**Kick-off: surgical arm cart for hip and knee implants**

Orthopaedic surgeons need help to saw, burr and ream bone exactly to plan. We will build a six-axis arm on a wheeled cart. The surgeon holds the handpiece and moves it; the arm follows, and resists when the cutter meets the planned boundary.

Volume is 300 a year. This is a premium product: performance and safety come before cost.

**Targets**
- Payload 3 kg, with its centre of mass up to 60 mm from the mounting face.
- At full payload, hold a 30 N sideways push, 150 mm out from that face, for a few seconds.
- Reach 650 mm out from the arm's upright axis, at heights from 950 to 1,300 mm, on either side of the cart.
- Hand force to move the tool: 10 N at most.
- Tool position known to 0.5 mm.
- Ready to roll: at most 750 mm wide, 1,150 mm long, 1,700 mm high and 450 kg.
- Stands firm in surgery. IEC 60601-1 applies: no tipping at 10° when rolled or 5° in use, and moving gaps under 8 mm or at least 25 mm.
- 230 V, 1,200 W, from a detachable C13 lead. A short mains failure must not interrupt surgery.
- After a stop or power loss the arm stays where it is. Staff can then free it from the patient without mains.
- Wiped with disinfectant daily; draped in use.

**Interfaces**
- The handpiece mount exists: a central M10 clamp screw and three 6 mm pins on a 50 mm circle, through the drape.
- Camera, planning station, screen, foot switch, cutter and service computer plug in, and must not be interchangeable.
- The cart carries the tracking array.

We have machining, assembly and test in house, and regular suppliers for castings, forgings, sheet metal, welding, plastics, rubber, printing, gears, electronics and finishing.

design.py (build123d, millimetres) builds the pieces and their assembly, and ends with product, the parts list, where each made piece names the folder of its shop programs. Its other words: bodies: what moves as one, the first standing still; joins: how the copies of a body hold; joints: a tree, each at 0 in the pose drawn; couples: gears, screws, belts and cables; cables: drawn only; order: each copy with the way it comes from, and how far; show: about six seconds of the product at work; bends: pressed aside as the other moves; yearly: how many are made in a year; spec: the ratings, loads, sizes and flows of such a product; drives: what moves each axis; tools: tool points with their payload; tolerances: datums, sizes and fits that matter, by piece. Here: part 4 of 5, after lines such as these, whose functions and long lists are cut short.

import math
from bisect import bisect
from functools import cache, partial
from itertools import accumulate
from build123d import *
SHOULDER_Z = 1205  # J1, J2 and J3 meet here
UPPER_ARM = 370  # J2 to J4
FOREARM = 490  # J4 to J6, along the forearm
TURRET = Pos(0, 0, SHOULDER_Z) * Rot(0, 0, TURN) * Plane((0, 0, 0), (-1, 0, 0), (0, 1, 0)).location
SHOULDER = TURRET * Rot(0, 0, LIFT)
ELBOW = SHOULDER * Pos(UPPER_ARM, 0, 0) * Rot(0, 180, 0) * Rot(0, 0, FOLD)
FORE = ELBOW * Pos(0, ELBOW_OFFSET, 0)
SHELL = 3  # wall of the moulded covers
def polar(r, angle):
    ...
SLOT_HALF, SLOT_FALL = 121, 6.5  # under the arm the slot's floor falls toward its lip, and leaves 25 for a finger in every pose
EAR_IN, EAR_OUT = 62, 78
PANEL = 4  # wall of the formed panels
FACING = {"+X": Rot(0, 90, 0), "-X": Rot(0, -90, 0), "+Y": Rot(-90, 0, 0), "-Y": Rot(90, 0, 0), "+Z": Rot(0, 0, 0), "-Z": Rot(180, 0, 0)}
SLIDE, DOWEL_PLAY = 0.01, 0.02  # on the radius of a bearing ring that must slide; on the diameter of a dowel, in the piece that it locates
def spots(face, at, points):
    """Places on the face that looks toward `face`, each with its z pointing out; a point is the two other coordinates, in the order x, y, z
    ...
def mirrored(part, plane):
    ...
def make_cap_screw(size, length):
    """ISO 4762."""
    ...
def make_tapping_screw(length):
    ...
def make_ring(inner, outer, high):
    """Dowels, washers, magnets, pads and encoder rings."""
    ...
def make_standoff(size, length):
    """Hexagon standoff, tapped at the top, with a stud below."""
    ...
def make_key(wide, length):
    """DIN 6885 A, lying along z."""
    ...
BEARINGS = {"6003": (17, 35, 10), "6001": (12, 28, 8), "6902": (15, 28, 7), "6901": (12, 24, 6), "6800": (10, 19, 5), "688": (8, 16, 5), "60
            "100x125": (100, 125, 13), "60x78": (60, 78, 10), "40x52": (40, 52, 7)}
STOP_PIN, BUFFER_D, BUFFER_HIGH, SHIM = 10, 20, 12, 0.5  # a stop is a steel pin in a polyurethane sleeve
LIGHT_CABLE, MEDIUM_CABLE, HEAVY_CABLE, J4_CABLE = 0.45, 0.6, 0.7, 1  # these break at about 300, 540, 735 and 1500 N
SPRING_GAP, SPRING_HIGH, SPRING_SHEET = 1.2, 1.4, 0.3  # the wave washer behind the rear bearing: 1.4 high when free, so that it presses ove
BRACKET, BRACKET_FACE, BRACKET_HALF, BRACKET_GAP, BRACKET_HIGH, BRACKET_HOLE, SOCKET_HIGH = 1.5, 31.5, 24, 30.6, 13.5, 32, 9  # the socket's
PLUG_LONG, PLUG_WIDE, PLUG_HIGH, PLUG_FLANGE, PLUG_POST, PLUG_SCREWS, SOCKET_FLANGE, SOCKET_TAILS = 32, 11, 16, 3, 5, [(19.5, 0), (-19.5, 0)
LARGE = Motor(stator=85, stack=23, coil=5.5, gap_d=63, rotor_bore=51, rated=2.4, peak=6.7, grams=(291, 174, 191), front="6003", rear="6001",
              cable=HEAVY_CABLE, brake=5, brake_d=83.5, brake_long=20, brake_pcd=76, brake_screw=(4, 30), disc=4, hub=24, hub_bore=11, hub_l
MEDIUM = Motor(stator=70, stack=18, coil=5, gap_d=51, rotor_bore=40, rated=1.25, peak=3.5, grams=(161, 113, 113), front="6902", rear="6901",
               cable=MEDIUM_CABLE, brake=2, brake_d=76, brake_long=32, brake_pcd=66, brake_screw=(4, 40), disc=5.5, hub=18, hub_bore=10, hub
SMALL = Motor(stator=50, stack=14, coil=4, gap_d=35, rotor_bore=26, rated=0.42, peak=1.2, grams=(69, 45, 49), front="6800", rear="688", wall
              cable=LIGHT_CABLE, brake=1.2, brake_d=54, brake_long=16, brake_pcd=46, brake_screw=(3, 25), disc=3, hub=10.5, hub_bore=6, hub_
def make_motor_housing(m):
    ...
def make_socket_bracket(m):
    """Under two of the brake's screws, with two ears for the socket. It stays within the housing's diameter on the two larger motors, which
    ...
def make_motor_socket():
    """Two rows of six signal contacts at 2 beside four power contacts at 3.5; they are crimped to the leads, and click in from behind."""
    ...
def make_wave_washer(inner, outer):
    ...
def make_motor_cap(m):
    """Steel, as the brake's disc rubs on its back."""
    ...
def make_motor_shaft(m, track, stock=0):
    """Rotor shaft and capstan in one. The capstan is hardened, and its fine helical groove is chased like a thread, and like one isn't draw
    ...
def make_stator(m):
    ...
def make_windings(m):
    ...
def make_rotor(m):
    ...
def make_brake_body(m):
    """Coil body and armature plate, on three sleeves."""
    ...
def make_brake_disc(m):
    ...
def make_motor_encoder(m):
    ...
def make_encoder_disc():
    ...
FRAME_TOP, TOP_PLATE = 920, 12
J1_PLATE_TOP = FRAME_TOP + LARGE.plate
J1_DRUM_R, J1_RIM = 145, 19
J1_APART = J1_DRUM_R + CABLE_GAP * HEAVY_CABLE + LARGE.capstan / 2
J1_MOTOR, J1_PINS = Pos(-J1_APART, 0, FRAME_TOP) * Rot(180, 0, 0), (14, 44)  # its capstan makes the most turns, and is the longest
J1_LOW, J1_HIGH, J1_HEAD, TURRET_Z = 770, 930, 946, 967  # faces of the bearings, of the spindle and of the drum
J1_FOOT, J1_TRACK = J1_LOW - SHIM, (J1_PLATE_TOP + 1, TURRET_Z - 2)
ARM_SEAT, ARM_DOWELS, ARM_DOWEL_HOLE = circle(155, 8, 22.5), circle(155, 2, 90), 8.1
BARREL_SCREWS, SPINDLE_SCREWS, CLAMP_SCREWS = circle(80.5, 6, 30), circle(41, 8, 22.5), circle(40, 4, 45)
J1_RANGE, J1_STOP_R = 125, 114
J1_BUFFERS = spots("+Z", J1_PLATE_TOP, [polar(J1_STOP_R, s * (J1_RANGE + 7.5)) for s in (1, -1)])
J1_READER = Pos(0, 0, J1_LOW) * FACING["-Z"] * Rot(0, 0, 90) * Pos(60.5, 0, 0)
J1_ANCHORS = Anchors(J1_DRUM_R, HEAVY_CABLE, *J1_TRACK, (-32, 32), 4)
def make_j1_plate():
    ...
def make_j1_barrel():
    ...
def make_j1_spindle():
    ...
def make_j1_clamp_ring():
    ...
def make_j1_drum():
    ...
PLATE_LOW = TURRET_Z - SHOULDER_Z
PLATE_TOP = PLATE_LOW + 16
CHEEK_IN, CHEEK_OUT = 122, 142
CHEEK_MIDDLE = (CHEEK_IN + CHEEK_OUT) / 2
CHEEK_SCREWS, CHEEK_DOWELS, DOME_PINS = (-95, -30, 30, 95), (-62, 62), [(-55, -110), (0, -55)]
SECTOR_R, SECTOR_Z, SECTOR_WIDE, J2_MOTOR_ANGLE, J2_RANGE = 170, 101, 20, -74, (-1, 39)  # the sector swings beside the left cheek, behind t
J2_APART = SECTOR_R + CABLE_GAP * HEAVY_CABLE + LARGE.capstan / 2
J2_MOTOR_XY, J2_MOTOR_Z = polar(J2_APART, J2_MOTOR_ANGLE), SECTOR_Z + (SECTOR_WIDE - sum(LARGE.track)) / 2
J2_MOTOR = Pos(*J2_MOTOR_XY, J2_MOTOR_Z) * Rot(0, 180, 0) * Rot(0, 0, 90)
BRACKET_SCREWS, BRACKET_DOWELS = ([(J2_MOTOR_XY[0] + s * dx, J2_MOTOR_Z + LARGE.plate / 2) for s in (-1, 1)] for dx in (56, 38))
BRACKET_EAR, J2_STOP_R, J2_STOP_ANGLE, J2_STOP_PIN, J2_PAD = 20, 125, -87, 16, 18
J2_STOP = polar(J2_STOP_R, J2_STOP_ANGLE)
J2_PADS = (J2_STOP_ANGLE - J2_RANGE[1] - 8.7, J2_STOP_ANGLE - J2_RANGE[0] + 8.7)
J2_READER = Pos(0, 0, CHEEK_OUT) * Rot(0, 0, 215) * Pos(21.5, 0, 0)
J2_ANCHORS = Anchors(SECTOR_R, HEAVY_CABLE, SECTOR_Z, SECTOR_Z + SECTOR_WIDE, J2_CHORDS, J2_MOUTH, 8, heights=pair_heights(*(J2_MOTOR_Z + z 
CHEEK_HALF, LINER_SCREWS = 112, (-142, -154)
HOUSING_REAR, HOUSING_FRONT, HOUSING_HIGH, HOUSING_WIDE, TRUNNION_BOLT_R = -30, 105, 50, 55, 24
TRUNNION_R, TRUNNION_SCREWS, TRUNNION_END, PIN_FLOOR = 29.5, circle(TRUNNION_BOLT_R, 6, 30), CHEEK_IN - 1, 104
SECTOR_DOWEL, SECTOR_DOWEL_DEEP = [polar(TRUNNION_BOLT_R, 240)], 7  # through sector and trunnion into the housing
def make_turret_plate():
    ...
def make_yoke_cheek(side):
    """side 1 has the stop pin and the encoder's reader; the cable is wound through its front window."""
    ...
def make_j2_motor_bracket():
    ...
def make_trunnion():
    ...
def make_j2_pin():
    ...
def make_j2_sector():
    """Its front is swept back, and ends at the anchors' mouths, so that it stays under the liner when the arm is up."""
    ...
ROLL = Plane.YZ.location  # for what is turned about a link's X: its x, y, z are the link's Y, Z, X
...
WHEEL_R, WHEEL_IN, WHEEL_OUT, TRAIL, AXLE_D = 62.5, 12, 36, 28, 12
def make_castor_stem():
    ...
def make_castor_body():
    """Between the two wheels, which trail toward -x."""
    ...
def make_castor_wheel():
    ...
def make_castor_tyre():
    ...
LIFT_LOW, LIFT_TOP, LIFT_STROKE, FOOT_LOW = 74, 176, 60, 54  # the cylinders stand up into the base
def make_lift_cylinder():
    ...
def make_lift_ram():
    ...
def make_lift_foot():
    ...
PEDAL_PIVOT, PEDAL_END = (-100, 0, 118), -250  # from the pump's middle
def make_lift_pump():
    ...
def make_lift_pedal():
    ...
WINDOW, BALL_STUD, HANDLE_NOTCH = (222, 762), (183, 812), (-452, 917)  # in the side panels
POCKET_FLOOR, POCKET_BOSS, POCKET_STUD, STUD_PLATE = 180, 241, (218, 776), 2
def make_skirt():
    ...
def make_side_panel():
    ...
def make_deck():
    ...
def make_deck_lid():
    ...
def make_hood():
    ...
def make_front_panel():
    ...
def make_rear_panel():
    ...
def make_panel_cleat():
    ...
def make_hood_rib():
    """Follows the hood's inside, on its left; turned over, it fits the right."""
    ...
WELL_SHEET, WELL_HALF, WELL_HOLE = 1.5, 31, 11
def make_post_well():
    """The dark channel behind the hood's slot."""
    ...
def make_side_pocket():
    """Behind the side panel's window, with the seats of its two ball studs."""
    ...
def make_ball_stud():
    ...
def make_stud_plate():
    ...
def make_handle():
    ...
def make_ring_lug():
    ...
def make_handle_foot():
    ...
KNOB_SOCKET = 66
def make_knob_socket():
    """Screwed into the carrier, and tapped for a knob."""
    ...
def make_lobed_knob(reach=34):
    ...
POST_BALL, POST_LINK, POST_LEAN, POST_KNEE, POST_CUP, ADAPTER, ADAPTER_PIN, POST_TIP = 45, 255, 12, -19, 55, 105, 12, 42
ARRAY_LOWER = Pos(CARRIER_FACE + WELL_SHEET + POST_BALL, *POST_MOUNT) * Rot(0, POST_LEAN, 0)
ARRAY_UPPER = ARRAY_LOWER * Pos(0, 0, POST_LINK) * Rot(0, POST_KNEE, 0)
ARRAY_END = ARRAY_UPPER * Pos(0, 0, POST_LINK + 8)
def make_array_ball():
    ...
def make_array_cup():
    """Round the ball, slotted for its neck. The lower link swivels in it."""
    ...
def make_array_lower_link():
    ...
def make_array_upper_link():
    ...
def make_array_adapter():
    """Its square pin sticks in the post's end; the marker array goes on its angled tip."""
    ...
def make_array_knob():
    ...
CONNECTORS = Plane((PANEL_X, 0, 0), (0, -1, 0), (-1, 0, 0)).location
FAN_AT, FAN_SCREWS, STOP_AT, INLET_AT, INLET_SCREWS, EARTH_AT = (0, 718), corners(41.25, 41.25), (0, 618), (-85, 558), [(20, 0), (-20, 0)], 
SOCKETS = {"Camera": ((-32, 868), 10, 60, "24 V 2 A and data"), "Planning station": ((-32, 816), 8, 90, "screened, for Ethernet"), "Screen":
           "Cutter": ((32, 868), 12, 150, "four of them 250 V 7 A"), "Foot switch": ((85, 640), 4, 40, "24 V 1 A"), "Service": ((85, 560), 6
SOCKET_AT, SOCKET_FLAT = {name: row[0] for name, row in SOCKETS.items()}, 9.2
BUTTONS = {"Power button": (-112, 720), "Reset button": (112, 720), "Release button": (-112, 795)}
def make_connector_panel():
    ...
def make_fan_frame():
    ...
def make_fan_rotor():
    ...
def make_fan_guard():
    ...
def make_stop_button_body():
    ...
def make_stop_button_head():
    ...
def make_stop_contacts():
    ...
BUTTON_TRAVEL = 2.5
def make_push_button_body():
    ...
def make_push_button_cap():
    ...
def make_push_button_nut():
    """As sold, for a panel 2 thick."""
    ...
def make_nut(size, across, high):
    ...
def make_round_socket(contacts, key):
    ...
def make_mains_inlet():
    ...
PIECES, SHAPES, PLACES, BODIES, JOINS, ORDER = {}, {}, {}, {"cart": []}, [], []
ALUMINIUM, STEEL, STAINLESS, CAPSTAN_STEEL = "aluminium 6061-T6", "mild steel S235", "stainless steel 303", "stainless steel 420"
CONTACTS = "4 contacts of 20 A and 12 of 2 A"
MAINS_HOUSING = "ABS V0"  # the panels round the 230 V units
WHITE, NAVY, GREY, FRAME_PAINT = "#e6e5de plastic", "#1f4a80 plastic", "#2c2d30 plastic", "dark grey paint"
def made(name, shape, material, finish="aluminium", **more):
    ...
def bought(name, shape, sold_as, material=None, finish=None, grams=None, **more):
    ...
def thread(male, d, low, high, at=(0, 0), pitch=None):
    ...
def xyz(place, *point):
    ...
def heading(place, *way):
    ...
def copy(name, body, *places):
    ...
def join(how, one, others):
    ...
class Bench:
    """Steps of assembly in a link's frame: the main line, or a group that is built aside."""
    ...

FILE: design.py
def motor(axis, m, body, place, track):
    """Builds a motor unit on the bench; gives the group, and notes the copies that drive the axis. track: where its shaft is a longer one."""
    size, spin, b = {LARGE: "Large", MEDIUM: "Medium", SMALL: "Small"}[m], f"{axis} rotor", Bench(f"{axis} motor", body, place)
    torque = f"frameless torque motor {m.stator} x {m.stack}, bore {m.rotor_bore}, {m.rated} N m, Hall sensors"
    brake = f"{'flat ' * (m.brake_long < m.brake_d / 3)}spring-applied brake {m.brake} N m, 24 V, bore {m.hub_bore}, {m.brake_d} x {m.brake_long}"
    encoder = f"kit encoder for a 6 mm shaft, 17 bit, 5 V 0.1 A, flange {m.brake_pcd}"
    stack = Pos(0, 0, m.stack_z)
    housing = b.fit(made(f"{size} motor housing", partial(make_motor_housing, m), ALUMINIUM))
    front = b.bearing(m.front, Pos(0, 0, -1.5), spin)
    stator, _ = b.unit([(bought(f"{size} stator", partial(make_stator, m), torque, "electrical steel", "steel", m.grams[0]), body), (bought(f"{size} windings", partial(make_windings, m), torque, "copper", "copper", m.grams[1]), body)], stack)
    shaft = b.fit(made(f"{axis if track else size} motor shaft", partial(make_motor_shaft, m, track or m.track), CAPSTAN_STEEL, "stainless steel"), body=spin)
    rotor = b.fit(bought(f"{size} rotor", partial(make_rotor, m), torque, "steel and neodymium magnets", "nickel", m.grams[2]), stack, body=spin)
    rear = b.bearing(m.rear, Pos(0, 0, m.rear_z), spin)
    outer = BEARINGS[m.rear][1]
    end, ring = Bench(f"{axis} motor cap", body, place), (round(0.82 * outer, 1), outer + 2 * SLIDE + 0.04)
    cap = end.fit(made(f"{size} motor cap", partial(make_motor_cap, m), "steel C45", "blackened steel"))
    sold = f"bearing preload wave spring, overlap type that clings in a bore of {outer}, {SPRING_SHEET} thick, 40 N"
    join("press", cap, end.fit(bought(f"Wave washer {outer}", partial(make_wave_washer, *ring), sold, "spring steel", "bright steel", flexible=True), Pos(0, 0, m.spring_z), Z_IN, 30))
    b.put(end.done(), Z_OUT)
    b.screws(3, 10, spots("+Z", m.brake_z, m.cap_screws), 3.3)
    key = b.fit(bought(f"Key {m.key}x{m.key_long}", partial(make_key, m.key, m.key_long), f"parallel key DIN 6885 A {m.key} x {m.key} x {m.key_long}", "steel C45", "steel"), m.key_at, (0, 1, 0), 60, spin)
    b.unit([(bought(f"{size} brake", partial(make_brake_body, m), brake, "steel", "zinc steel", m.brake_grams[0]), body), (bought(f"{size} brake disc", partial(make_brake_disc, m), brake, "steel and friction lining", "dark grey", m.brake_grams[1]), spin)], Pos(0, 0, m.brake_z))
    _, disc = b.unit([(bought(f"{size} motor encoder", partial(make_motor_encoder, m), encoder, "aluminium", "black", 30), body), (bought(f"{size} encoder disc", make_encoder_disc, encoder, "aluminium", "aluminium", 2), spin)], Pos(0, 0, m.encoder_z))
    b.fit(made(f"{size} socket bracket", partial(make_socket_bracket, m), "aluminium 5052-H32"), m.bracket_at, travel=40)
    b.screws(*m.brake_screw, [m.bracket_at * Pos(*p, BRACKET * bool(k)) for k, p in enumerate(m.brake_screws)])
    threads = [thread(False, 3, -BRACKET, -BRACKET - SOCKET_FLANGE, at) for at in PLUG_SCREWS]
    b.fit(bought("Motor socket", make_motor_socket, f"keyed rectangular panel socket, {CONTACTS}", "PPS and brass", "black plastic", 6, threads=threads), m.socket_at, Y_OUT, 30)
    b.fit_all(standoff(3, PLUG_POST), [m.socket_at * Pos(*p) for p in PLUG_SCREWS], 15)
    join("glue", housing, stator)
    join("glue", shaft, [rotor, disc])
    join("press", shaft, [front[0], rear[0], key])
    join("press", housing, front[1])
    MOTORS[axis] = {"m": m, "on": body, "place": place, "by": [stator, rotor], "shaft": shaft}
    return b.done()


def mount_motor(bench, axis, m, at, track=None):
    bench.put(motor(axis, m, bench.body, bench.frame * at, track), Z_OUT, 250, at)
    bench.screws(m.foot, m.foot_long, [at * Pos(0, 0, -m.plate) * FACING["-Z"] * Pos(*p) for p in m.feet], m.foot + 0.3)


def bearing_pair(housing, shaft, near, far):
    join("press", housing, [near[1], far[1]])
    join("press", shaft, near[0])
    join("glue", shaft, far[0])


def pivot(name, kind, side, face, body, housing):
    """The bearing is pressed onto its pin on the bench, by its inner ring; both then go into the housing by the outer ring, so that no pressing force passes through the balls."""
    b = Bench(f"{name} {len(PLACES.get(name, [])) + 1} with bearing", line.body, line.frame)
    pin = b.fit(name, side, body=body)
    inner, outer = b.bearing(kind, side * Pos(0, 0, face - BEARINGS[kind][2]), body, -1)
    join("press", pin, inner)
    join("press", housing, outer)
    line.put(b.done(), Z_OUT, 200, side)


def standoff(size, length):
    return bought(f"Standoff M{size}x{length}", partial(make_standoff, size, length), f"male-female hexagon standoff M{size} x {length} + {size + 3}", "steel", "zinc steel",
                  threads=[thread(True, size, 0, -size - 3), thread(False, size, length, length - min(12, length - 1))])


def cover_pair(b, name, halves, finish, screws=(), same=True, lifted=False):
    """The half at +z and the half at -z of a link's frame, each screwed to the link; they come from their sides, or are lifted in from above."""
    sides = ("right", "left") if heading(b.frame, 0, 0, 1)[1] < 0 else ("left", "right")
    for side, way, shape in zip(sides, (1, -1), (partial(make_cover, halves, 1), partial(make_mirrored_cover, halves, 1 if same else -1))):
        b.fit(made(f"{name} {side}", shape, "ABS", finish), way=[(0, 0, 6 * way), (-2.5, 0, 0), (0, 300, 0)] if lifted else (0, 0, way))
        if screws:
            b.screws(3, 8, [spots("+Z" if way > 0 else "-Z", way * (z + 3), [(x, y)])[0] for x, y, z in screws])


MOTORS, TURNED, X_OUT, X_IN, Y_OUT, Y_IN, Z_OUT, Z_IN = {}, Rot(0, 180, 0), (1, 0, 0), (-1, 0, 0), (0, 1, 0), (0, -1, 0), (0, 0, 1), (0, 0, -1)
shim = bought("Shim", partial(make_ring, 18, 24.9, SHIM), f"shim ring DIN 988 18 x 25 x {SHIM}", "spring steel", "steel")
seam_screw = bought("Seam screw", partial(make_tapping_screw, SEAM_SCREW), f"TAPPING 2.9x{SEAM_SCREW}")

# Screws in metal get a drop of medium thread lock, but for those that touch ABS.
# The bearings of the motors and of the J4 idler have C3 clearance, as their seats are pressed.
# Each joint's two bearings are set against each other: on J2 and J4 by the choice of the shims under the pins, on the others by that of the shim under the clamp.
# On those, the shaft is pressed into its first bearing while a tube backs the inner ring; the second bearing follows, and its inner ring slides on with retaining compound.
# Each drive cable is pre-stretched, and tightened by its note until the return runs keep a tenth of their pull at the joint's peak: to 1.1 x peak / (4 x the drum's radius).
# That is 190 N on J1, 160 on J2, 170 on J3, 250 on J4's drum and 87 on its first stage, 65 on J5 and 72 on J6; they are tightened again after running in, and at each service.
# Base, lift, skirt and castors: the base hangs by its lifting eyes for these, and then rolls down the line.
line = Bench(None, "cart")
base = line.fit(made("Base plate", make_base_plate, STEEL, FRAME_PAINT))
CYLINDER, PUMP_NAME = f"hydraulic cylinder 40 x {LIFT_STROKE}, flange, spring return, 100 bar", "hydraulic foot pump with lowering valve, 100 bar"
bought("Lift cylinder", make_lift_cylinder, CYLINDER, "steel", "black paint", 1400)
bought("Lift ram", make_lift_ram, CYLINDER, "steel", "chrome", 380, threads=[thread(False, 10, FOOT_LOW + 18, FOOT_LOW + 38)])
made("Lift foot", make_lift_foot, STAINLESS, "stainless steel")
bought("Foot pad", partial(make_ring, 0, 58, 3), "rubber pad 58 x 3", "rubber NBR", "black rubber")
for k, at in enumerate(LIFTS, 1):
    line.unit([("Lift cylinder", "cart"), ("Lift ram", f"foot {k}")], Pos(*at), Z_IN, 150)
    line.screws(8, 20, spots("-Z", BASE_LOW - 8, shifted(LIFT_SCREWS, at)))
    join("glue", line.fit("Lift foot", Pos(*at), Z_IN, 60, f"foot {k}"), line.fit("Foot pad", Pos(*at, FOOT_LOW), Z_IN, 60, f"foot {k}"))
line.fit_all(standoff(5, BASE_LOW - SKIRT_LOW - PANEL), spots("-Z", BASE_LOW, SKIRT_SCREWS), 60)
line.fit(made("Skirt", make_skirt, "ABS", GREY), way=Z_IN)
line.screws(5, 12, spots("-Z", SKIRT_LOW, SKIRT_SCREWS))
CASTOR = "twin-wheel swivel castor 125, M16 x 25 stem, polyurethane tread, 160 kg"
bought("Castor stem", make_castor_stem, CASTOR, "steel", "zinc steel", 115, threads=[thread(True, 16, BASE_LOW, BASE_LOW + CASTOR_STEM)])
bought("Castor body", make_castor_body, CASTOR, "PA6", "#9a9ca0 plastic", 420)
bought("Castor wheel", make_castor_wheel, CASTOR, "PA6", "white plastic", 190)
bought("Castor tyre", make_castor_tyre, CASTOR, "TPU", "#38393c plastic", 100)
for k, at in enumerate(CASTORS, 1):
    parts = copy("Castor stem", "cart", Pos(*at)) + copy("Castor body", f"castor {k}", Pos(*at))
    for name in ("Castor wheel", "Castor tyre"):
        parts += copy(name, f"wheels {k}", *(Pos(at[0] - TRAIL, at[1], WHEEL_R) * FACING[side] for side in ("+Y", "-Y")))
    line.put(parts, Z_IN, 150)
line.unit([(bought("Lift pump", make_lift_pump, PUMP_NAME, "steel", "black paint", 3800), "cart"), (bought("Lift pedal", make_lift_pedal, PUMP_NAME, "steel", "black paint", 450), "pedal")], Pos(*PUMP), Z_IN, 150)
line.screws(8, 20, spots("-Z", BASE_LOW - 8, shifted(PUMP_SCREWS, PUMP)))
line.fit(bought("Transformer", make_transformer, "medical isolation transformer 230 V, 2 kVA, potted, with inrush limiter and thermal fuse", "steel and copper", "black paint", 22000), Pos(*TRANSFORMER, BASE_TOP))
line.fit(bought("Battery unit", make_battery_unit, "uninterruptible power supply 230 V, 1.5 kVA, sealed lead cells, remote on/off input and signal port", "steel and lead", "dark grey paint", 24000), Pos(*BATTERY, BASE_TOP))
line.screws(8, 16, spots("+Z", BASE_TOP + 4, shifted(TRANSFORMER_SCREWS, TRANSFORMER) + shifted(BATTERY_SCREWS, BATTERY)))

# The frame is MIG welded, then coated and bolted down.
b = Bench("frame", "cart")
for name, shape in (("Frame foot", make_frame_foot), ("Front post", make_frame_post), ("Rear post", partial(make_frame_post, True)), ("Shelf rail", make_shelf_rail), ("Side rail", make_side_rail),
                    ("Frame stub", make_frame_stub), ("Front carrier", make_front_carrier), ("Frame top", make_frame_top)):
    made(name, shape, STEEL, FRAME_PAINT)
PIECES["Front carrier"]["threads"] = [{**thread(False, 10, 0, 0), "from": [CARRIER_FACE, *at], "to": [CARRIER_X, *at]} for at in (*KNOBS, POST_MOUNT)]
top, rails = b.fit("Frame top"), {}
posts = {(x, s): b.fit(name, Pos(x, s * POST_Y, POST_LOW), Z_IN) for name, x in zip(("Front post", "Rear post"), POST_X) for s in (1, -1)}
join("weld", top, list(posts.values()))
for s in (1, -1):
    join("weld", b.fit("Frame foot", Pos(0, s * POST_Y, BASE_TOP), Z_IN), [posts[x, s] for x in POST_X])
    rails[s] = b.fit("Side rail", Pos(0, 0, SIDE_RAIL_Z - BAR / 2) * Rot(90 - 90 * s, 0, 0), Y_OUT)
    join("weld", rails[s], [posts[x, s] for x in POST_X])
for x, way in zip(POST_X, (X_OUT, X_IN)):
    for z in SHELF_Z:
        join("weld", b.fit("Shelf rail", Pos(x, 0, z), way), [posts[x, s] for s in (1, -1)])
stubs = [(b.fit("Frame stub", Pos(FRAME_FRONT, s * (POST_IN + STUB / 2 + 4), z) * FACING["+X"]), s) for s in (1, -1) for z in STUB_Z]
carrier = b.fit("Front carrier", way=X_OUT)
for stub, s in stubs:
    join("weld", stub, [posts[POST_X[0], s], carrier])
line.put(b.done(), Z_OUT, 800)
for s in (1, -1):
    line.screws(10, 25, spots("+Z", POST_LOW, [(x, s * POST_Y) for x in FOOT_SCREWS]), then=[(0, s * 300, 0)])
for cleats, into in ((side_cleats(1) + side_cleats(-1) + rear_cleats(), base), *((side_cleats(s, True), rail) for s, rail in rails.items())):
    line.dowels(6, PIN_LONG, cleat_holes(cleats, PIN_PROUD - PIN_LONG), into)
bought("Earth lock washer", partial(make_ring, 5.3, 10, 0.8), "toothed lock washer DIN 6798 A 5.3", "spring steel", "zinc steel")
bought("Earth lug", make_ring_lug, "crimp ring lug M5, 1.5 mm2", "copper", "tin")
FRAME_LUG = Pos(*FRAME_EARTH, POST_LOW + 0.8) * Pos(0, POST_Y, 0) * Rot(0, 0, 180)  # on a seat that is masked from the coat
line.fit("Earth lock washer", FRAME_LUG * Pos(0, 0, -0.8), travel=20)
line.fit("Earth lug", FRAME_LUG, travel=20)
line.screws(5, 10, [FRAME_LUG], -1)

# Two shelves are filled on the bench, and slide in from the rear.
SOLD_AS = {"Computer": ("real-time computer 230 V 150 W, EtherCAT master, Ethernet, USB, 24 V inputs and outputs", "#55585c paint", 5500), "Cutter controller": ("bone saw and burr motor controller 230 V 400 W, enable input and data port", "#b8babd paint", 4500),
           "Motor supply": ("enclosed power supply 48 V 600 W, 12.5 A, 225 x 124 x 41", "aluminium", 980), "Logic supply": ("enclosed power supply 24 V 150 W, 6.5 A, 159 x 97 x 30", "aluminium", 480),
           "Contactor": ("two-pole contactor 230 V 25 A with a mirror contact, coil 24 V 0.2 A", "black plastic", 350),
           "Safety relay": ("two-channel safety relay 24 V 2.5 W, monitored reset and feedback loop, force-guided contacts of 6 A: two instant, two delayed by a fixed 0.3 s that runs out without supply", "yellow plastic", 370),
           "Shunt regulator": ("shunt regulator for a 48 V bus, threshold 52 V, 4.5 ohm resistor, 60 W, 600 W peak, 4.7 mF, with thermal cut-out and fault output", "black paint", 450),
           "Release battery": ("standby battery module 24 V 2 Ah, NiMH, with charger, thermistor, 5 A fuse and fault output", "dark grey paint", 900),
           "Servo amplifier": ("servo amplifier 48 V, 15 A, 30 A peak, 24 V logic supply, two-channel safe torque off, quick-stop input, brake output, EtherCAT, two encoder inputs", "blue paint", 380)}
for level, z in enumerate(SHELF_Z):
    b = Bench(f"shelf {level + 1}", "cart", Pos(0, 0, z))
    b.fit(made(("Lower shelf", "Upper shelf")[level], partial(make_shelf, level), "aluminium 5052-H32"))
    for name, (on, centres, *_, holes, size) in UNITS.items():
        if on == level:
            bought(name, partial(make_unit, name), SOLD_AS[name][0], "aluminium", *SOLD_AS[name][1:], threads=[thread(False, size, 0, 6, at) for at in holes])
            b.fit_all(name, spots("+Z", SHELF, centres))
            b.screws(size, {3: 6, 4: 8}[size], spots("-Z", 0, shifted(holes, *centres)))
    if level:
        feet = shifted(BOARD_SCREWS, BOARD_AT)
        b.fit_all(standoff(3, BOARD_LIFT), spots("+Z", SHELF, feet), 30)
        b.nuts(3, spots("-Z", 0, feet))
        b.fit(made("Stop and brake board", make_stop_board, "FR4", "green"), Pos(*BOARD_AT, SHELF + BOARD_LIFT))
        b.screws(3, 6, spots("+Z", SHELF + BOARD_LIFT + BOARD_THICK, feet))
    line.put(b.done(), [(0, 0, 8), (-700, 0, 0)])
    line.screws(5, 10, spots("+Z", z + SHELF, SHELF_SCREWS[:2]), then=[(70, 0, 0), (0, 600, 0)])
    line.screws(5, 10, spots("+Z", z + SHELF, SHELF_SCREWS[2:]), then=[(-300, 0, 0)])

# J1.
b = Bench("J1", "cart")
barrel = b.fit(made("J1 barrel", make_j1_barrel, ALUMINIUM))
near = b.bearing("100x125", Pos(0, 0, J1_HIGH - BEARINGS["100x125"][2]), "turret")
spindle = b.fit(made("J1 spindle", make_j1_spindle, "steel C45", "blackened steel"), body="turret")
bearing_pair(barrel, spindle, near, b.bearing("100x125", Pos(0, 0, J1_LOW), "turret", -1))
b.shim("100x125", Pos(0, 0, J1_FOOT), -1, "turret")
clamp = b.fit(made("J1 clamp ring", make_j1_clamp_ring, ALUMINIUM), way=Z_IN, body="turret")
b.screws(5, 16, spots("-Z", J1_FOOT - 9, CLAMP_SCREWS), body="turret")
b.scale_ring(108, 120, 7, Pos(0, 0, J1_LOW - 8), clamp, -1, "turret")
b.bush(44, 54, Pos(0, 0, J1_FOOT - 9), clamp, "turret")
b.reader(J1_READER)
plate = b.fit(made("J1 plate", make_j1_plate, ALUMINIUM))
b.screws(6, 20, spots("-Z", FRAME_TOP - 12, BARREL_SCREWS))
b.buffers(J1_BUFFERS, LARGE.plate, plate)
mount_motor(b, "J1", LARGE, J1_MOTOR, J1_PINS)
line.locate(8, 16, 9, spots("+Z", FRAME_TOP - 7, ARM_DOWELS), top)
line.put(b.done(), Z_OUT)
line.screws(10, 25, spots("+Z", J1_PLATE_TOP, ARM_SEAT))
line.plug("J1")

b = Bench("J1 drum", "turret")
drum = b.fit(made("J1 drum", make_j1_drum, ALUMINIUM))
b.striker(8, 30, Pos(J1_STOP_R, 0, J1_TRACK[1] - 30), drum)
line.put(b.done(), Z_OUT)
line.wind("J1 cable", Pos(0, 0, FRAME_TOP) * Rot(0, 0, 180), HEAVY_CABLE, LARGE.capstan / 2, J1_DRUM_R, J1_APART, *J1_PINS)
line.tension(J1_ANCHORS, body="turret")

# Turret.
b = Bench("turret", "turret", TURRET)
plate = b.fit(made("Turret plate", make_turret_plate, ALUMINIUM))
cheeks = {}
for side, name in ((1, "Left cheek"), (-1, "Right cheek")):
    z = side * CHEEK_MIDDLE
    b.locate(6, 16, 8, spots("+Y", PLATE_TOP - 8, [(x, z) for x in CHEEK_DOWELS]), plate)
    cheeks[side] = b.fit(made(name, partial(make_yoke_cheek, side), ALUMINIUM), way=Y_OUT)
    b.screws(8, 25, spots("-Y", PLATE_LOW, [(x, z) for x in CHEEK_SCREWS]), 8.5)
b.locate(6, 16, 8, spots("+Y", PLATE_TOP - 8, BRACKET_DOWELS), plate)
line.put(b.done(), Z_OUT)
line.on("turret", Pos())
line.screws(8, 50, spots("+Z", SHOULDER_Z + PLATE_TOP, SPINDLE_SCREWS))
line.on("turret", TURRET)
b = Bench("J2 bracket", "turret", TURRET)
b.fit(made("J2 motor bracket", make_j2_motor_bracket, ALUMINIUM))
mount_motor(b, "J2", LARGE, J2_MOTOR)
b.plug("J2")
line.put(b.done(), [(0, 10, 0), (0, 0, -12), (0, 300, 0)])  # the capstan's tip goes into the cheek's window
line.screws(6, 30, spots("+Y", PLATE_TOP + BRACKET_EAR, BRACKET_SCREWS))

# Upper arm, with the J4 motor and its first stage.
b = Bench("upper arm", "upper arm", SHOULDER)
j3_shaft = b.fit(made("J3 shaft", make_j3_shaft, ALUMINIUM), ROLL)

b.dowels(6, 16, [ROLL * p for p in spots("+Z", FORK_ROOT - 8, FORK_DOWEL)], j3_shaft)
fork = b.fit(made("Upper arm fork", make_upper_arm_fork, ALUMINIUM), way=X_OUT)
b.screws(6, 20, [ROLL * p for p in spots("-Z", J3_FLANGE, FORK_SCREWS)], 6.5)
b.scale_ring(80, 92, 7, ROLL * Pos(0, 0, HOUSING_FRONT + 1.5), j3_shaft, -1)
mount_motor(b, "J4", MEDIUM, J4_MOTOR)
idler = b.fit(made("J4 idler shaft", make_j4_idler_shaft, CAPSTAN_STEEL, "stainless steel"), IDLER_AT, body="J4 idler")
for side in (Pos(), TURNED):
    inner, outer = b.bearing("6900", Pos(IDLER_X, 0, 0) * side * Pos(0, 0, FORK_OUT - BEARINGS["6900"][2]), "J4 idler")
    join("press", idler, inner)
    join("press", fork, outer)
b.plug("J4")
b.on("J4 idler", SHOULDER * IDLER_AT)
join("press", idler, b.fit(f"Key {MEDIUM.key}x{MEDIUM.key_long}", IDLER_KEY, Y_OUT, 60))
join("press", idler, b.fit(made("J4 idler pulley", make_j4_idler_pulley, "aluminium 7075-T6")))
ends = [Pos(0, 0, IDLER_END - 1), TURNED * Pos(0, 0, FORK_OUT)]
b.fit_all(bought("End washer", partial(make_ring, 3.2, 13, 1), "shaft end washer 3.2 x 13 x 1", "stainless steel", "steel"), ends, 30)
b.screws(3, 8, ends, -1)
b.on("upper arm", SHOULDER)
b.wind("J4 motor cable", Pos(IDLER_X, 0, FORK_IN) * Rot(0, 0, 180), MEDIUM_CABLE, MEDIUM.capstan / 2, IDLER_PULLEY_R, IDLER_X - J4_MOTOR_X, *MEDIUM.track)
b.tension(IDLER_ANCHORS, IDLER_AT, "J4 idler")
for side in (Pos(), Rot(180, 0, 0)):
    join("glue", fork, b.fit(made("Fork web", make_fork_web, ALUMINIUM), side, Y_OUT, 60))  # epoxy
    b.flat_screws(3, 8, [side * p for p in spots("+Y", FORK_HIGH + WEB, WEB_SCREWS)])
upper_arm = b.done()

b = Bench("J3 drum", "upper arm", SHOULDER * ROLL)
drum = b.fit(made("J3 drum", make_j3_drum, ALUMINIUM))
b.striker(8, 24, Pos(J3_STOP_R, 0, J3_DRUM_FACE), drum)
b.bush(22, 30, Pos(0, 0, J3_DRUM_FACE), drum)
j3_drum = b.done()

b = Bench("back plate", "shoulder", SHOULDER)
b.fit(made("Shoulder back plate", make_shoulder_back_plate, ALUMINIUM))
mount_motor(b, "J3", LARGE, J3_MOTOR)
b.plug("J3")
back_plate = b.done()

# Shoulder.
b = Bench("shoulder", "shoulder", SHOULDER)
housing = b.fit(made("Shoulder housing", make_shoulder_housing, ALUMINIUM))
made("Trunnion", make_trunnion, "steel C45", "blackened steel")
trunnion, _ = b.fit_all("Trunnion", [Pos(), TURNED])
b.screws(5, 55, spots("-Z", -SECTOR_Z, TRUNNION_SCREWS))
near = b.bearing("60x78", ROLL * Pos(0, 0, HOUSING_FRONT - BEARINGS["60x78"][2]), "upper arm")
b.reader(J3_READER)
b.put(upper_arm, X_OUT)
bearing_pair(housing, j3_shaft, near, b.bearing("60x78", ROLL * Pos(0, 0, HOUSING_REAR), "upper arm", -1))
b.shim("60x78", ROLL * Pos(0, 0, HOUSING_REAR - SHIM), -1, "upper arm")
b.locate(6, 16, 8, spots("-X", HOUSING_REAR + 8, SPIDER_DOWELS), housing)
spider = b.fit(made("Shoulder spider", make_shoulder_spider, ALUMINIUM), way=X_IN)
b.screws(8, 25, spots("-X", SPIDER_X, SPIDER_SCREWS))
b.buffers(J3_BUFFERS, SPIDER, spider)
b.put(j3_drum, X_IN)
b.screws(5, 20, [ROLL * p for p in spots("-Z", J3_DRUM_FACE, J3_DRUM_SCREWS)], 3, "upper arm")
b.fit_all(made("Shoulder post", make_shoulder_post, ALUMINIUM), spots("-X", SPIDER_X, POSTS), 60)
b.put(back_plate, X_IN)
b.fit_all(bought("Thick washer M6", partial(make_ring, 6.4, 17, 3), "thick washer DIN 7349 M6, 6.4 x 17 x 3", "steel", "zinc steel"), spots("+X", HOUSING_REAR, POSTS) + spots("-X", J3_MOTOR_X, POSTS), 20)
b.screws(6, 70, spots("+X", HOUSING_REAR + 3, POSTS))
b.nuts(6, spots("-X", J3_MOTOR_X - 3, POSTS))
b.wind("J3 cable", ROLL * Pos(0, 0, J3_MOTOR_X), HEAVY_CABLE, LARGE.capstan / 2, J3_DRUM_R, J3_APART, *LARGE.track)
b.tension(J3_ANCHORS, ROLL, "upper arm")
made("Counterweight", make_counterweight, STEEL, "zinc steel")
for k in range(WEIGHTS):
    b.fit("Counterweight", ROLL * Pos(0, 0, J3_MOTOR_X - k * WEIGHT), Z_IN)
ends = spots("-X", J3_MOTOR_X - WEIGHTS * WEIGHT, WEIGHT_SCREWS)
b.fit_all(bought("Washer M8", partial(make_ring, 8.4, 16, 1.6), "ISO7089 M8"), ends, 30)
b.screws(8, 110, ends, -1.6)
cover_pair(b, "Chin cover", chin_halves, WHITE, CHIN_SCREWS, same=False)
sector = b.fit(made("J2 sector", make_j2_sector, ALUMINIUM))
b.screws(5, 70, spots("+Z", SECTOR_Z + SECTOR_WIDE, TRUNNION_SCREWS), 6)
dowel, = b.dowels(6, 60, spots("+Z", HOUSING_WIDE - SECTOR_DOWEL_DEEP, SECTOR_DOWEL), housing, hard=True)
join("press", dowel, [trunnion, sector])  # tight in all three, so that the arm can't shift against its drive or its encoder
join("glue", sector, b.fit_all(bought("Sector pad", partial(make_ring, 0, J2_PAD, SECTOR_WIDE), f"polyurethane cord {J2_PAD} x {SECTOR_WIDE}", "rubber", "black rubber"), spots("+Z", SECTOR_Z, [polar(J2_STOP_R, a) for a in J2_PADS]), 40))
line.put(b.done(), Y_OUT, 400)
made("J2 pin", make_j2_pin, "steel C45", "blackened steel")
for side, cheek in zip((Pos(), TURNED), cheeks.values()):
    line.fit(shim, side * Pos(0, 0, PIN_FLOOR), travel=80, body="shoulder")
    pivot("J2 pin", "6005", side, CHEEK_OUT, "shoulder", cheek)
    line.screws(8, 60, [side * Pos(0, 0, CHEEK_OUT + 9)], body="shoulder")
line.scale_ring(30, 42, 7, Pos(0, 0, CHEEK_OUT + 1), "J2 pin-1", body="shoulder")
line.reader(J2_READER)
line.dowels(J2_STOP_PIN, 40, [Pos(*J2_STOP, CHEEK_OUT - 40)], cheeks[1])
line.wind("J2 cable", Pos(0, 0, J2_MOTOR_Z) * Rot(0, 0, J2_MOTOR_ANGLE), HEAVY_CABLE, LARGE.capstan / 2, SECTOR_R, J2_APART, *LARGE.track, 12)  # only the stretch at the capstan is drawn
line.tension(J2_ANCHORS, body="shoulder")
line.on("shoulder", SHOULDER)
cover_pair(line, "Shoulder cover", shoulder_halves, WHITE, SHOULDER_COVER_SCREWS, lifted=True)

# Forearm, with J6.
b = Bench("J6 pulley", "flange", FORE * J6_AXIS)
pulley = b.fit(made("J6 pulley", make_j6_pulley, ALUMINIUM))
b.scale_ring(44, 56, 7, Pos(0, 0, J6_LEDGE + 0.5), pulley, -1)
j6_pulley = b.done()

b = Bench("forearm", "forearm", FORE)
j5_shaft = b.fit(made("J5 shaft", make_j5_shaft, ALUMINIUM), ROLL)
b.dowels(4, 12, [ROLL * p for p in spots("+Z", SPINE_ROOT - 6, SPINE_DOWEL)], j5_shaft, hard=True)
spine = b.fit(made("Forearm spine", make_forearm_spine, ALUMINIUM), way=X_OUT)
b.screws(5, 16, [ROLL * p for p in spots("-Z", J5_FLANGE, SPINE_SCREWS)], 5.5)
b.scale_ring(44, 56, 7, ROLL * Pos(0, 0, HEAD_FRONT + 1.5), j5_shaft, -1)
join("glue", spine, b.fit(made("Spine lid", make_spine_lid, ALUMINIUM), way=Y_IN, travel=60))  # epoxy
b.flat_screws(3, 8, spots("-Y", SPINE_LOW - WEB, LID_SCREWS))
mount_motor(b, "J6", SMALL, J6_MOTOR)
b.plug("J6")
near = b.bearing("6804", J6_AXIS * Pos(0, 0, SPINE_LOW), "flange", -1)
b.dowels(4, 12, spots("-Y", SPINE_LOW + 8, [(FOREARM - J6_STOP_R, 0)]), spine, hard=True)
b.reader(J6_READER)
flange = b.fit(made("Tool flange", make_tool_flange, STAINLESS, "stainless steel"), J6_AXIS, Z_IN, body="flange")
bearing_pair(spine, flange, near, b.bearing("6804", J6_AXIS * Pos(0, 0, SPINE_TOP - BEARINGS["6804"][2]), "flange"))
b.on("flange", FORE * J6_AXIS)
b.shim("6804", Pos(0, 0, SPINE_TOP), 1, "flange")
b.put(j6_pulley, Z_OUT)
b.screws(3, 12, spots("+Z", J6_TOP, J6_SCREWS), 3.2)
join("press", pulley, b.dowels(4, 12, [Pos(*J6_DOWEL, J6_END - 6)], flange, hard=True))  # tight in both, so that the tool can't shift against the encoder
b.on("forearm", FORE)
b.wind("J6 cable", J6_AXIS * Pos(0, 0, SPINE_TOP - SMALL.plate) * Rot(0, 0, 180), LIGHT_CABLE, SMALL.capstan / 2, J6_PULLEY_R, FOREARM - J6_MOTOR_X, *SMALL.track)
b.tension(J6_ANCHORS, J6_AXIS, "flange")
forearm = b.done()

# Elbow, with J5.
b = Bench("J5 drum", "forearm", ELBOW * J5_DRUM_AT)
b.bush(14, 20, Pos(0, 0, TONGUE_REAR + 1.5), b.fit(made("J5 drum", make_j5_drum, ALUMINIUM)))
j5_drum = b.done()

b = Bench("J5 bracket", "elbow", ELBOW)
b.fit(made("J5 motor bracket", make_j5_motor_bracket, ALUMINIUM))
mount_motor(b, "J5", SMALL, J5_MOTOR)
b.plug("J5")
j5_bracket = b.done()

b = Bench("elbow", "elbow", ELBOW)
housing = b.fit(made("Elbow housing", make_elbow_housing, ALUMINIUM))
hub = b.fit(made("Elbow hub", make_elbow_hub, ALUMINIUM), way=Z_IN)
b.screws(5, 20, spots("-Z", DRUM_WEB, HUB_SCREWS))
join("press", hub, b.dowels(6, 16, spots("-Z", DRUM_IN + HUB_DOWEL_DEEP, HUB_DOWEL), housing, hard=True))  # tight in both, so that the elbow can't shift against its encoder
b.buffers(J4_BUFFERS, DRUM_IN - DRUM_WEB, hub)
near = b.bearing("40x52", J5_AXIS * Pos(0, 0, HEAD_FRONT - BEARINGS["40x52"][2]), "forearm")
b.reader(J5_READER)
b.dowels(4, 14, [J5_STOP * Pos(0, 0, -8)], housing, hard=True)
b.dowels(6, 30, [spots(face, s * (HEAD_HALF - 7), [ELBOW_PIN])[0] for face, s in (("+Z", 1), ("-Z", -1))], housing)
b.locate(4, 12, 5, spots("-X", TONGUE_REAR + 7, J5_BRACKET_DOWELS), housing, hard=True)
b.put(forearm, X_OUT)
bearing_pair(housing, j5_shaft, near, b.bearing("40x52", J5_AXIS * Pos(0, 0, HEAD_REAR), "forearm", -1))
b.shim("40x52", J5_AXIS * Pos(0, 0, HEAD_REAR - SHIM), -1, "forearm")
b.put(j5_drum, X_IN)
b.screws(4, 16, [J5_DRUM_AT * p for p in spots("-Z", TONGUE_REAR + 1.5, J5_DRUM_SCREWS)], 4.3, "forearm")
b.put(j5_bracket, X_IN)
b.screws(4, 14, spots("-X", TONGUE_REAR - SMALL.plate, J5_BRACKET_SCREWS))
b.wind("J5 cable", J5_DRUM_AT * Pos(0, 0, TONGUE_REAR - SMALL.plate), LIGHT_CABLE, SMALL.capstan / 2, J5_DRUM_R, J5_APART, *SMALL.track)
b.tension(J5_ANCHORS, J5_DRUM_AT, "forearm")
line.on("upper arm", SHOULDER * Pos(UPPER_ARM, 0, 0))
line.put(b.done(), Y_OUT)
made("J4 pin", make_j4_pin, STAINLESS, "stainless steel", threads=[thread(False, CAP_THREAD, EAR_OUT - SHELL - 0.1, EAR_OUT - SHELL - 9)])
for side in (Pos(), TURNED):
    line.fit(shim, side * Pos(0, 0, HUB_FLOOR), travel=80, body="elbow")
    pivot("J4 pin", "6805", side, FORK_OUT, "elbow", fork)
    line.screws(5, 30, [side * Pos(0, 0, FORK_OUT)], body="elbow")
line.scale_ring(30, 42, 7, TURNED * Pos(0, 0, FORK_OUT + 1), "J4 pin-2", body="elbow")
line.dowels(STOP_PIN, 20, [Pos(-J4_STOP_R, 0, FORK_OUT - 20)], fork)
line.wind("J4 drum cable", Rot(0, 0, 180), J4_CABLE, IDLER_R, J4_DRUM_R, UPPER_ARM - IDLER_X, *IDLER_TRACK)
line.on("upper arm", SHOULDER)
line.tension(J4_ANCHORS, SHOULDER.inverse() * ELBOW, "elbow")
line.reader(J4_READER)

# The arm's covers. Each bellows has a flange at both ends, whose lip the cover halves take into a groove as they close: one in the upper arm's covers, one in the elbow's.
made("Front bellows", partial(make_bellows, *FRONT_BELLOWS), "rubber EPDM", "black rubber")
made("Rear bellows", partial(make_bellows, *REAR_BELLOWS), "rubber EPDM", "black rubber")
line.fit("Front bellows", way=X_IN)
line.fit("Rear bellows", REAR_BELLOWS_AT, Y_OUT, body="elbow")  # the upper arm's covers fold it up as the elbow opens
cover_pair(line, "Upper arm cover", upper_halves, WHITE, UPPER_COVER_SCREWS)
join("glue", "Front bellows-1", ["Upper arm cover left-1"])  # a bead of silicone keeps it in this half when the other is off
line.on("forearm", FORE)
cover_pair(line, "Forearm cover", forearm_halves, WHITE, FOREARM_COVER_SCREWS)
line.on("elbow", ELBOW)
cover_pair(line, "Elbow cover", elbow_halves, WHITE, same=False)
join("glue", "Rear bellows-1", ["Elbow cover left-1"])
line.fit_all(seam_screw, spots("-Z", -4, LOOP_SCREWS), 50)
line.fit_all(made("Elbow cap", make_elbow_cap, ALUMINIUM, "grey aluminium", threads=[thread(True, CAP_THREAD, EAR_OUT - 3, EAR_OUT - 11)]), [Pos(), TURNED], 40)
line.on("turret", TURRET)
b = Bench("liner", "turret", TURRET)
join("glue", b.fit(made("Liner web", make_liner_web, ALUMINIUM)), b.fit(made("Slot liner", make_slot_liner, "ABS", NAVY), way=Y_OUT))  # acrylic glue, which fills the wedge between them
line.put(b.done(), (*polar(1, -SLOT_FALL), 0))
line.screws(4, 14, spots("+X", CHEEK_HALF + LINER_WEB, [(y, s * CHEEK_MIDDLE) for y in LINER_SCREWS for s in (1, -1)]))

# Handle, connector panel, deck and hood.
b = Bench("handle", "cart")
handle = b.fit(made("Handle", make_handle, "stainless steel 304", "polished stainless steel"), Pos(0, 0, HANDLE_Z))
join("weld", handle, b.fit_all(made("Handle foot", make_handle_foot, "stainless steel 304", "stainless steel"), spots("+Z", FRAME_TOP, [(HANDLE_FOOT_X, s * HANDLE_Y) for s in (1, -1)]), way=Z_IN))  # TIG
plug = bought("Tube plug", partial(make_ring, 0, HANDLE_D - 2 * HANDLE_WALL + 0.04, 10), "ribbed plug for a tube 20 x 2", "LDPE", "black plastic")
join("press", handle, b.fit_all(plug, spots("+X", HANDLE_END - 10, [(s * HANDLE_Y, HANDLE_Z) for s in (1, -1)]), 20))
line.on("cart", Pos())
line.put(b.done(), [(0, 0, 5), (-300, 0, 0)])
line.screws(6, 16, spots("+Z", FRAME_TOP + HANDLE_FOOT, shifted(HANDLE_SCREWS, (HANDLE_FOOT_X, HANDLE_Y), (HANDLE_FOOT_X, -HANDLE_Y))))

b = Bench("connector panel", "cart", CONNECTORS)
behind = lambda points, depth=PANEL_SHEET: spots("-Z", -depth, points)
panel = b.fit(made("Connector panel", make_connector_panel, "steel DC01", "#2a4f80 paint"))
FAN, STOP = "ball-bearing cooling fan 92 x 92 x 25, 24 V 4 W", "mushroom emergency stop switch, 22 mm hole, twist to release, 2 NC contacts and 1 NO"
b.unit([(bought("Fan frame", make_fan_frame, FAN, "PBT", "black plastic", 60), "cart"), (bought("Fan rotor", make_fan_rotor, FAN, "PBT", "dark grey plastic", 45), "fan")], Pos(*FAN_AT, -PANEL_SHEET), Z_IN)
b.fit(bought("Fan guard", make_fan_guard, "finger guard for a 92 fan, round, 128", "PA6", "black plastic"), Pos(*FAN_AT))
b.screws(4, 40, spots("+Z", 9, shifted(FAN_SCREWS, FAN_AT)), 4.5)
b.nuts(4, behind(shifted(FAN_SCREWS, FAN_AT), PANEL_SHEET + 25))
b.fit(bought("Stop legend", partial(make_ring, 22.3, 60, 1), "yellow legend disc 60 for a 22 mm stop button", "PC", "yellow plastic"), Pos(*STOP_AT))
button, _ = b.unit([(bought("Stop button", make_stop_button_body, STOP, "PA6", "black plastic", 14, threads=[thread(True, 22, -0.5, -13, pitch=1.5)]), "cart"), (bought("Stop button head", make_stop_button_head, STOP, "PA6", "red plastic", 14), "stop button")], Pos(*STOP_AT))
b.fit(bought("Stop button nut", partial(make_nut, 22, 26, 6), STOP, "PA6", "grey plastic", 4, threads=[thread(False, 22, 0, 6, pitch=1.5)]), behind([STOP_AT])[0])
b.fit(bought("Stop button contacts", make_stop_contacts, STOP, "PA6", "grey plastic", 38), Pos(*STOP_AT), Z_IN)
for name, (at, contacts, key, rating) in SOCKETS.items():
    sold = f"circular push-pull connector, 20 mm panel socket, keyed at {key} degrees, {contacts} contacts, {rating}"
    b.fit(bought(f"{name} socket", partial(make_round_socket, contacts, key), sold, "zinc", "chrome", 20, threads=[thread(True, 20, 0, -14, pitch=1)]), Pos(*at))
b.fit_all(bought("Socket nut", partial(make_nut, 20, 23, 3), "panel nut M20 x 1", "brass", "chrome", 4, threads=[thread(False, 20, 0, 3, pitch=1)]), behind(SOCKET_AT.values()))
for name, at in BUTTONS.items():
    action = "latching" if name == "Power button" else "momentary"
    sold = f"panel push button 19 mm, {action}, flush, 5 A"
    b.unit([(bought(name, make_push_button_body, sold, "stainless steel 304", "stainless steel", 21.6, threads=[thread(True, 19, 0, -16, pitch=1)]), "cart"),
            (bought(f"{name} cap", make_push_button_cap, sold, "stainless steel 304", "stainless steel", 3.6), name.lower())], Pos(*at))
    b.fit(bought(f"{name} nut", make_push_button_nut, sold, "nickel brass", "nickel", 4.2, threads=[thread(False, 19, -2, -5, pitch=1)]), Pos(*at), Z_IN)
b.fit_all(standoff(5, SCOOP_GAP), spots("+Z", 0, REAR_LOCKS), 30)
b.nuts(5, behind(REAR_LOCKS))
b.fit(bought("Mains inlet", make_mains_inlet, "IEC appliance inlet with switch and fuse, C14, 10 A, screwed, a T 8 A fuse in each pole", "PA6", "black plastic", 29), Pos(*INLET_AT))
b.screws(3, 10, spots("+Z", 3, shifted(INLET_SCREWS, INLET_AT)))
b.nuts(3, behind(shifted(INLET_SCREWS, INLET_AT)))

b.fit(bought("Earth stud", partial(make_cap_screw, 5, 20), "ISO4762 M5x20"), Pos(*EARTH_AT), travel=26)
b.fit("Earth lock washer", behind([EARTH_AT])[0], travel=25)
b.nuts(5, behind([EARTH_AT], PANEL_SHEET + 0.8))
for k, turn in enumerate((0, 180)):
    b.fit("Earth lug", behind([EARTH_AT], PANEL_SHEET + 5.5 + k)[0] * Rot(0, 0, turn), travel=20)
b.nuts(5, behind([EARTH_AT], PANEL_SHEET + 7.5))
line.fit_all(standoff(5, round(FRAME_REAR - PANEL_X - PANEL_SHEET)), spots("-X", FRAME_REAR, PANEL_SCREWS), 40)
line.put(b.done(), X_IN)
line.fit_all(bought("Shim 5", partial(make_ring, 5.1, 10, SHIM), f"shim ring DIN 988 5 x 10 x {SHIM}", "spring steel", "steel"), spots("-X", PANEL_X, PANEL_SCREWS), 20)
line.fit_all(standoff(5, 30), spots("-X", PANEL_X - SHIM, PANEL_SCREWS), 45)

line.fit_all(standoff(4, DECK_UNDER - FRAME_TOP), spots("+Z", FRAME_TOP, DECK_SCREWS), 20)
line.fit(made("Deck", make_deck, MAINS_HOUSING, NAVY), way=[(0, 0, 45), (-600, 0, 0)])
line.fit(made("Deck lid", make_deck_lid, MAINS_HOUSING, NAVY), Pos(0, 0, DECK_UNDER + PANEL), travel=30)
line.flat_screws(4, 16, spots("+Z", DECK_UNDER + PANEL + LID, DECK_SCREWS))
line.fit(made("Post well", make_post_well, "steel DC01", "black paint"), way=X_OUT)
line.screws(4, 8, spots("+X", CARRIER_FACE + WELL_SHEET, WELL_SCREWS))
line.fit_all(made("Knob socket", make_knob_socket, STAINLESS, "stainless steel", threads=[thread(True, 10, -3, -12), thread(False, 10, KNOB_SOCKET, KNOB_SOCKET - 14)]), spots("+X", CARRIER_FACE, KNOBS), 120)
b = Bench("hood", "cart")
hood = b.fit(made("Hood", make_hood, MAINS_HOUSING, NAVY))
join("glue", hood, b.fit_all(made("Hood rib", make_hood_rib, ALUMINIUM), [Pos(0, 0, z) * Rot(a, 0, 0) for z in RIB_Z for a in (0, 180)], way=X_IN))
line.put(b.done(), X_OUT, 400)
for s in (1, -1):
    line.screws(5, 20, spots("-X", CARRIER_X, [(s * y, z) for y in RIB_SCREWS for z in RIB_Z]), then=[(-300, 0, 0), (0, s * 400, 0)])

# The white panels have cleats, bonded in with acrylic glue. Those of the front panel are screwed down from inside. The others drop onto pins in the base and the side rails,
# and two screws at the cart's rear keep each panel down: it comes off only with a key, and from where one stands.
made("Panel cleat", make_panel_cleat, ALUMINIUM)
bought("Ball stud", make_ball_stud, "ball stud 19, M6", "stainless steel", "chrome", 36, threads=[thread(True, 6, 0, -10)])
bought("Insert M6", partial(make_ring, 6, 8, 9.5), "knurled heat-set insert M6 x 9.5", "brass", "brass", threads=[thread(False, 6, 9.5, 0)])
PANELS = [("Front panel", make_front_panel, X_OUT, front_cleats(), []), ("Rear panel", make_rear_panel, X_IN, rear_cleats(), spots("-X", REAR_LOCK_X, REAR_LOCKS)),
          ("Left panel", make_side_panel, Y_OUT, side_cleats(1) + side_cleats(1, True), spots("-X", SIDE_LOCK_X, PANEL_SCREWS[:2])),
          ("Right panel", lambda: mirrored(make_side_panel(), Plane.XZ), Y_IN, side_cleats(-1) + side_cleats(-1, True), spots("-X", SIDE_LOCK_X, PANEL_SCREWS[2:]))]
for name, shape, way, cleats, locks in PANELS:
    b, s = Bench(name.lower(), "cart"), way[1]
    panel = b.fit(made(name, shape, MAINS_HOUSING, WHITE))
    join("glue", panel, b.fit_all("Panel cleat", cleats, 100, X_IN))
    if s:
        pocket = made(name.replace("panel", "pocket"), make_side_pocket if s > 0 else lambda: mirrored(make_side_pocket(), Plane.XZ), "PA12", "black plastic")
        join("glue", panel, pocket := b.fit(pocket, way=(0, -s, 0), travel=100))
        face = "+Y" if s > 0 else "-Y"
        studs = spots(face, s * POCKET_BOSS, [BALL_STUD]) + spots(face, s * POCKET_FLOOR, [POCKET_STUD])
        join("press", pocket, b.fit_all("Insert M6", [p * Pos(0, 0, -9.5) for p in studs], 70))  # melted in with an iron
        b.fit(made("Stud plate", make_stud_plate, "stainless steel 304", "stainless steel"), studs[0], travel=70)
        b.fit_all("Ball stud", [studs[0] * Pos(0, 0, STUD_PLATE), studs[1]], 70)
    line.put(b.done(), [(0, 0, PIN_PROUD + 0.3), Vector(way) * 300] if locks else way)
    if locks:
        line.screws(5, 12, locks)
    else:
        line.screws(6, 40, cleat_holes(cleats, CLEAT_HIGH), then=[(-130, 0, 0), (0, 0, 135), (-280, 0, 0), (0, 450, 0)])

# Dome, knobs and array post.
line.on("turret", TURRET)
for side, face in ((1, "+Z"), (-1, "-Z")):
    line.dowels(8, 90, spots(face, side * CHEEK_IN, DOME_PINS), cheeks[side])
cover_pair(line, "Dome", dome_halves, NAVY, same=False)
line.fit_all(seam_screw, spots("+Z", 4, DOME_SEAM_SCREWS), 80)
line.on("cart", Pos())
line.fit_all(bought("Knob", make_lobed_knob, "three-lobed knob 68, M10 x 12 stud, stainless", "stainless steel", "chrome", 150, threads=[thread(True, 10, 0, -12)]), spots("+X", CARRIER_FACE + KNOB_SOCKET, KNOBS), 40)
ARRAY = "jointed holding arm 510, with central clamp, M10 stud"
line.put(copy(bought("Array post ball", make_array_ball, ARRAY, "stainless steel", "chrome", 220, threads=[thread(True, 10, 0, -12)]), "cart", *spots("+X", CARRIER_FACE + WELL_SHEET, [POST_MOUNT]))
         + copy(bought("Array post cup", make_array_cup, ARRAY, "stainless steel", "chrome", 260), "post", ARRAY_LOWER)
         + copy(bought("Array post lower link", make_array_lower_link, ARRAY, "stainless steel", "chrome", 400), "post link", ARRAY_LOWER)
         + copy(bought("Array post upper link", make_array_upper_link, ARRAY, "stainless steel", "chrome", 490), "post top", ARRAY_UPPER)
         + copy(bought("Array post knob", make_array_knob, ARRAY, "PA6", "black plastic", 50), "post top", ARRAY_UPPER * spots("-Y", -17.05, [(0, 0)])[0]), X_OUT, 100)
line.fit(bought("Array post adapter", make_array_adapter, ARRAY, "stainless steel", "chrome", 380), ARRAY_END, travel=40, body="post adapter")


# ---------------------------------------------------------------- motion
def joint(name, on, moves, place, axis, travel=None, kind="hinge", **more):
    return {"name": name, "type": kind, "on": on, "moves": moves, "at": xyz(place, 0, 0, 0), "axis": heading(place, *axis), **({"range": list(travel)} if travel else {}), **more}


def stage(drum, capstan, cable):
    return (2 * drum + cable) / (2 * capstan + cable)


J4_FIRST, J4_SECOND = stage(IDLER_PULLEY_R, MEDIUM.capstan / 2, MEDIUM_CABLE), stage(J4_DRUM_R, IDLER_R, J4_CABLE)
# Ratio, degrees a second, and the peak in N m to which the amplifier's current is limited. With its pretension, a cable bears a third of its breaking load at most under the arm's
# weight and the payload, and under half at the peak, where none is slack; if one of a pair parts, the other holds that weight 2.5 times over, and the two encoders disagree and stop the arm.
AXES = {"J1": (stage(J1_DRUM_R, LARGE.capstan / 2, HEAVY_CABLE), 60, 100), "J2": (stage(SECTOR_R, LARGE.capstan / 2, HEAVY_CABLE), 60, 100), "J3": (stage(J3_DRUM_R, LARGE.capstan / 2, HEAVY_CABLE), 90, 60),
        "J4": (J4_FIRST * J4_SECOND, 90, 55), "J5": (stage(J5_DRUM_R, SMALL.capstan / 2, LIGHT_CABLE), 180, 10), "J6": (stage(J6_PULLEY_R, SMALL.capstan / 2, LIGHT_CABLE), 180, 9)}
JOINTS = [joint("J1", "cart", "turret", TURRET, Y_OUT, (-J1_RANGE, J1_RANGE)), joint("J2", "turret", "shoulder", TURRET, Z_OUT, J2_RANGE), joint("J3", "shoulder", "upper arm", SHOULDER, X_OUT, (-J3_RANGE, J3_RANGE)),
          joint("J4", "upper arm", "elbow", ELBOW, Z_OUT, J4_RANGE), joint("J5", "elbow", "forearm", FORE, X_OUT, (-J5_RANGE, J5_RANGE)), joint("J6", "forearm", "flange", FORE * J6_AXIS, Z_OUT, (-J6_RANGE, J6_RANGE)),
          *(joint(f"{axis} rotor", unit["on"], f"{axis} rotor", unit["place"], Z_OUT) for axis, unit in MOTORS.items()),
          joint("J4 idler", "upper arm", "J4 idler", SHOULDER * Pos(IDLER_X, 0, 0), Z_OUT),
          *(joint(f"swivel {k}", "cart", f"castor {k}", Pos(*at, 120), Z_OUT) for k, at in enumerate(CASTORS, 1)),
          *(joint(f"wheels {k}", f"castor {k}", f"wheels {k}", Pos(x - TRAIL, y, WHEEL_R), Y_OUT) for k, (x, y) in enumerate(CASTORS, 1)),
          *(joint(f"foot {k}", "cart", f"foot {k}", Pos(*at, LIFT_LOW), Z_IN, (0, FOOT_LOW), "slide", holds_by=[f"Lift cylinder-{k}", f"Lift ram-{k}"]) for k, at in enumerate(LIFTS, 1)),
          joint("pedal", "cart", "pedal", Pos(*PUMP) * Pos(*PEDAL_PIVOT), Y_IN, (0, 25), holds_by=["Lift pump-1", "Lift pedal-1"]),
          joint("fan", "cart", "fan", CONNECTORS * Pos(*FAN_AT, -12), Z_OUT),
          joint("stop button", "cart", "stop button", CONNECTORS * Pos(*STOP_AT, 40), Z_IN, (0, 6), "slide", holds_by=["Stop button-1", "Stop button head-1"]),
          *(joint(name.lower(), "cart", name.lower(), CONNECTORS * Pos(*at, 2), Z_IN, (0, BUTTON_TRAVEL), "slide", holds_by=[f"{name}-1", f"{name} cap-1"]) for name, at in BUTTONS.items()),
          joint("post", "cart", "post", ARRAY_LOWER, Y_OUT, (0, 180 - POST_LEAN), holds_by=["Array post ball-1", "Array post cup-1"], after={"post knee": -POST_KNEE, "post swivel": 90}),
          joint("post swivel", "post", "post link", ARRAY_LOWER, Z_IN, holds_by=["Array post cup-1", "Array post lower link-1"]),
          joint("post knee", "post link", "post top", ARRAY_UPPER, Y_OUT, (0, 140), holds_by=["Array post lower link-1", "Array post upper link-1"]),
          joint("post adapter", "post top", "post adapter", ARRAY_END, Z_OUT, (0, ADAPTER_PIN + 2), "slide", loose=True)]
COUPLES = [*({"follows": f"{axis} rotor", "drive": axis, "between": [MOTORS[axis]["shaft"], drum], "belt": f"{axis} cable-1", "crossed": True} for axis, drum in (("J1", "J1 drum-1"), ("J2", "J2 sector-1"), ("J3", "J3 drum-1"), ("J5", "J5 drum-1"))),
           {"follows": "J4 idler", "drive": "J4", "between": ["J4 idler shaft-1", "Elbow hub-1"], "belt": "J4 drum cable-1"},
           {"follows": "J4 rotor", "drive": "J4 idler", "between": [MOTORS["J4"]["shaft"], "J4 idler pulley-1"], "belt": "J4 motor cable-1"},
           {"follows": "J6 rotor", "drive": "J6", "between": [MOTORS["J6"]["shaft"], "J6 pulley-1"], "belt": "J6 cable-1"}]


# ---------------------------------------------------------------- fits
STACK = 0.05  # on each length that sets a pair of bearings: with the bearings' widths, every shim comes out between 0.15 and 1.1


def fits(size, *points, **more):
    return [{"at": list(at), "size": size, "ra": 0.8, **more} for at in points]


def placed(band, *points):
    return [{"at": list(at), "place": band} for at in points]


def pilots(size, *rounds):
    """Round faces about Z, each by its radius and height."""
    return fits(size, *((-r, 0, z) for r, z in rounds))


def faces(*rings):
    """The shoulders and ends that a shim makes up for, each by a radius on it and its height."""
    return placed(STACK, *((-r, 0, z) for r, z in rings))


def pinned(places, depth=3, zone=0.05):
    return fits("H7", *(xyz(p, 0, 0, -depth) for p in places), position=zone)


def motor_pilot(place, m):
    return fits("H7", xyz(place, 0, 0, -2), position=0.1, d=m.pilot)


def shoulders(kind, *mouths):
    """The floors of a housing's bearing seats."""
    _, outer, wide = BEARINGS[kind]
    return placed(STACK, *(xyz(p, 0, outer / 2 - 0.6, -wide) for p in mouths))
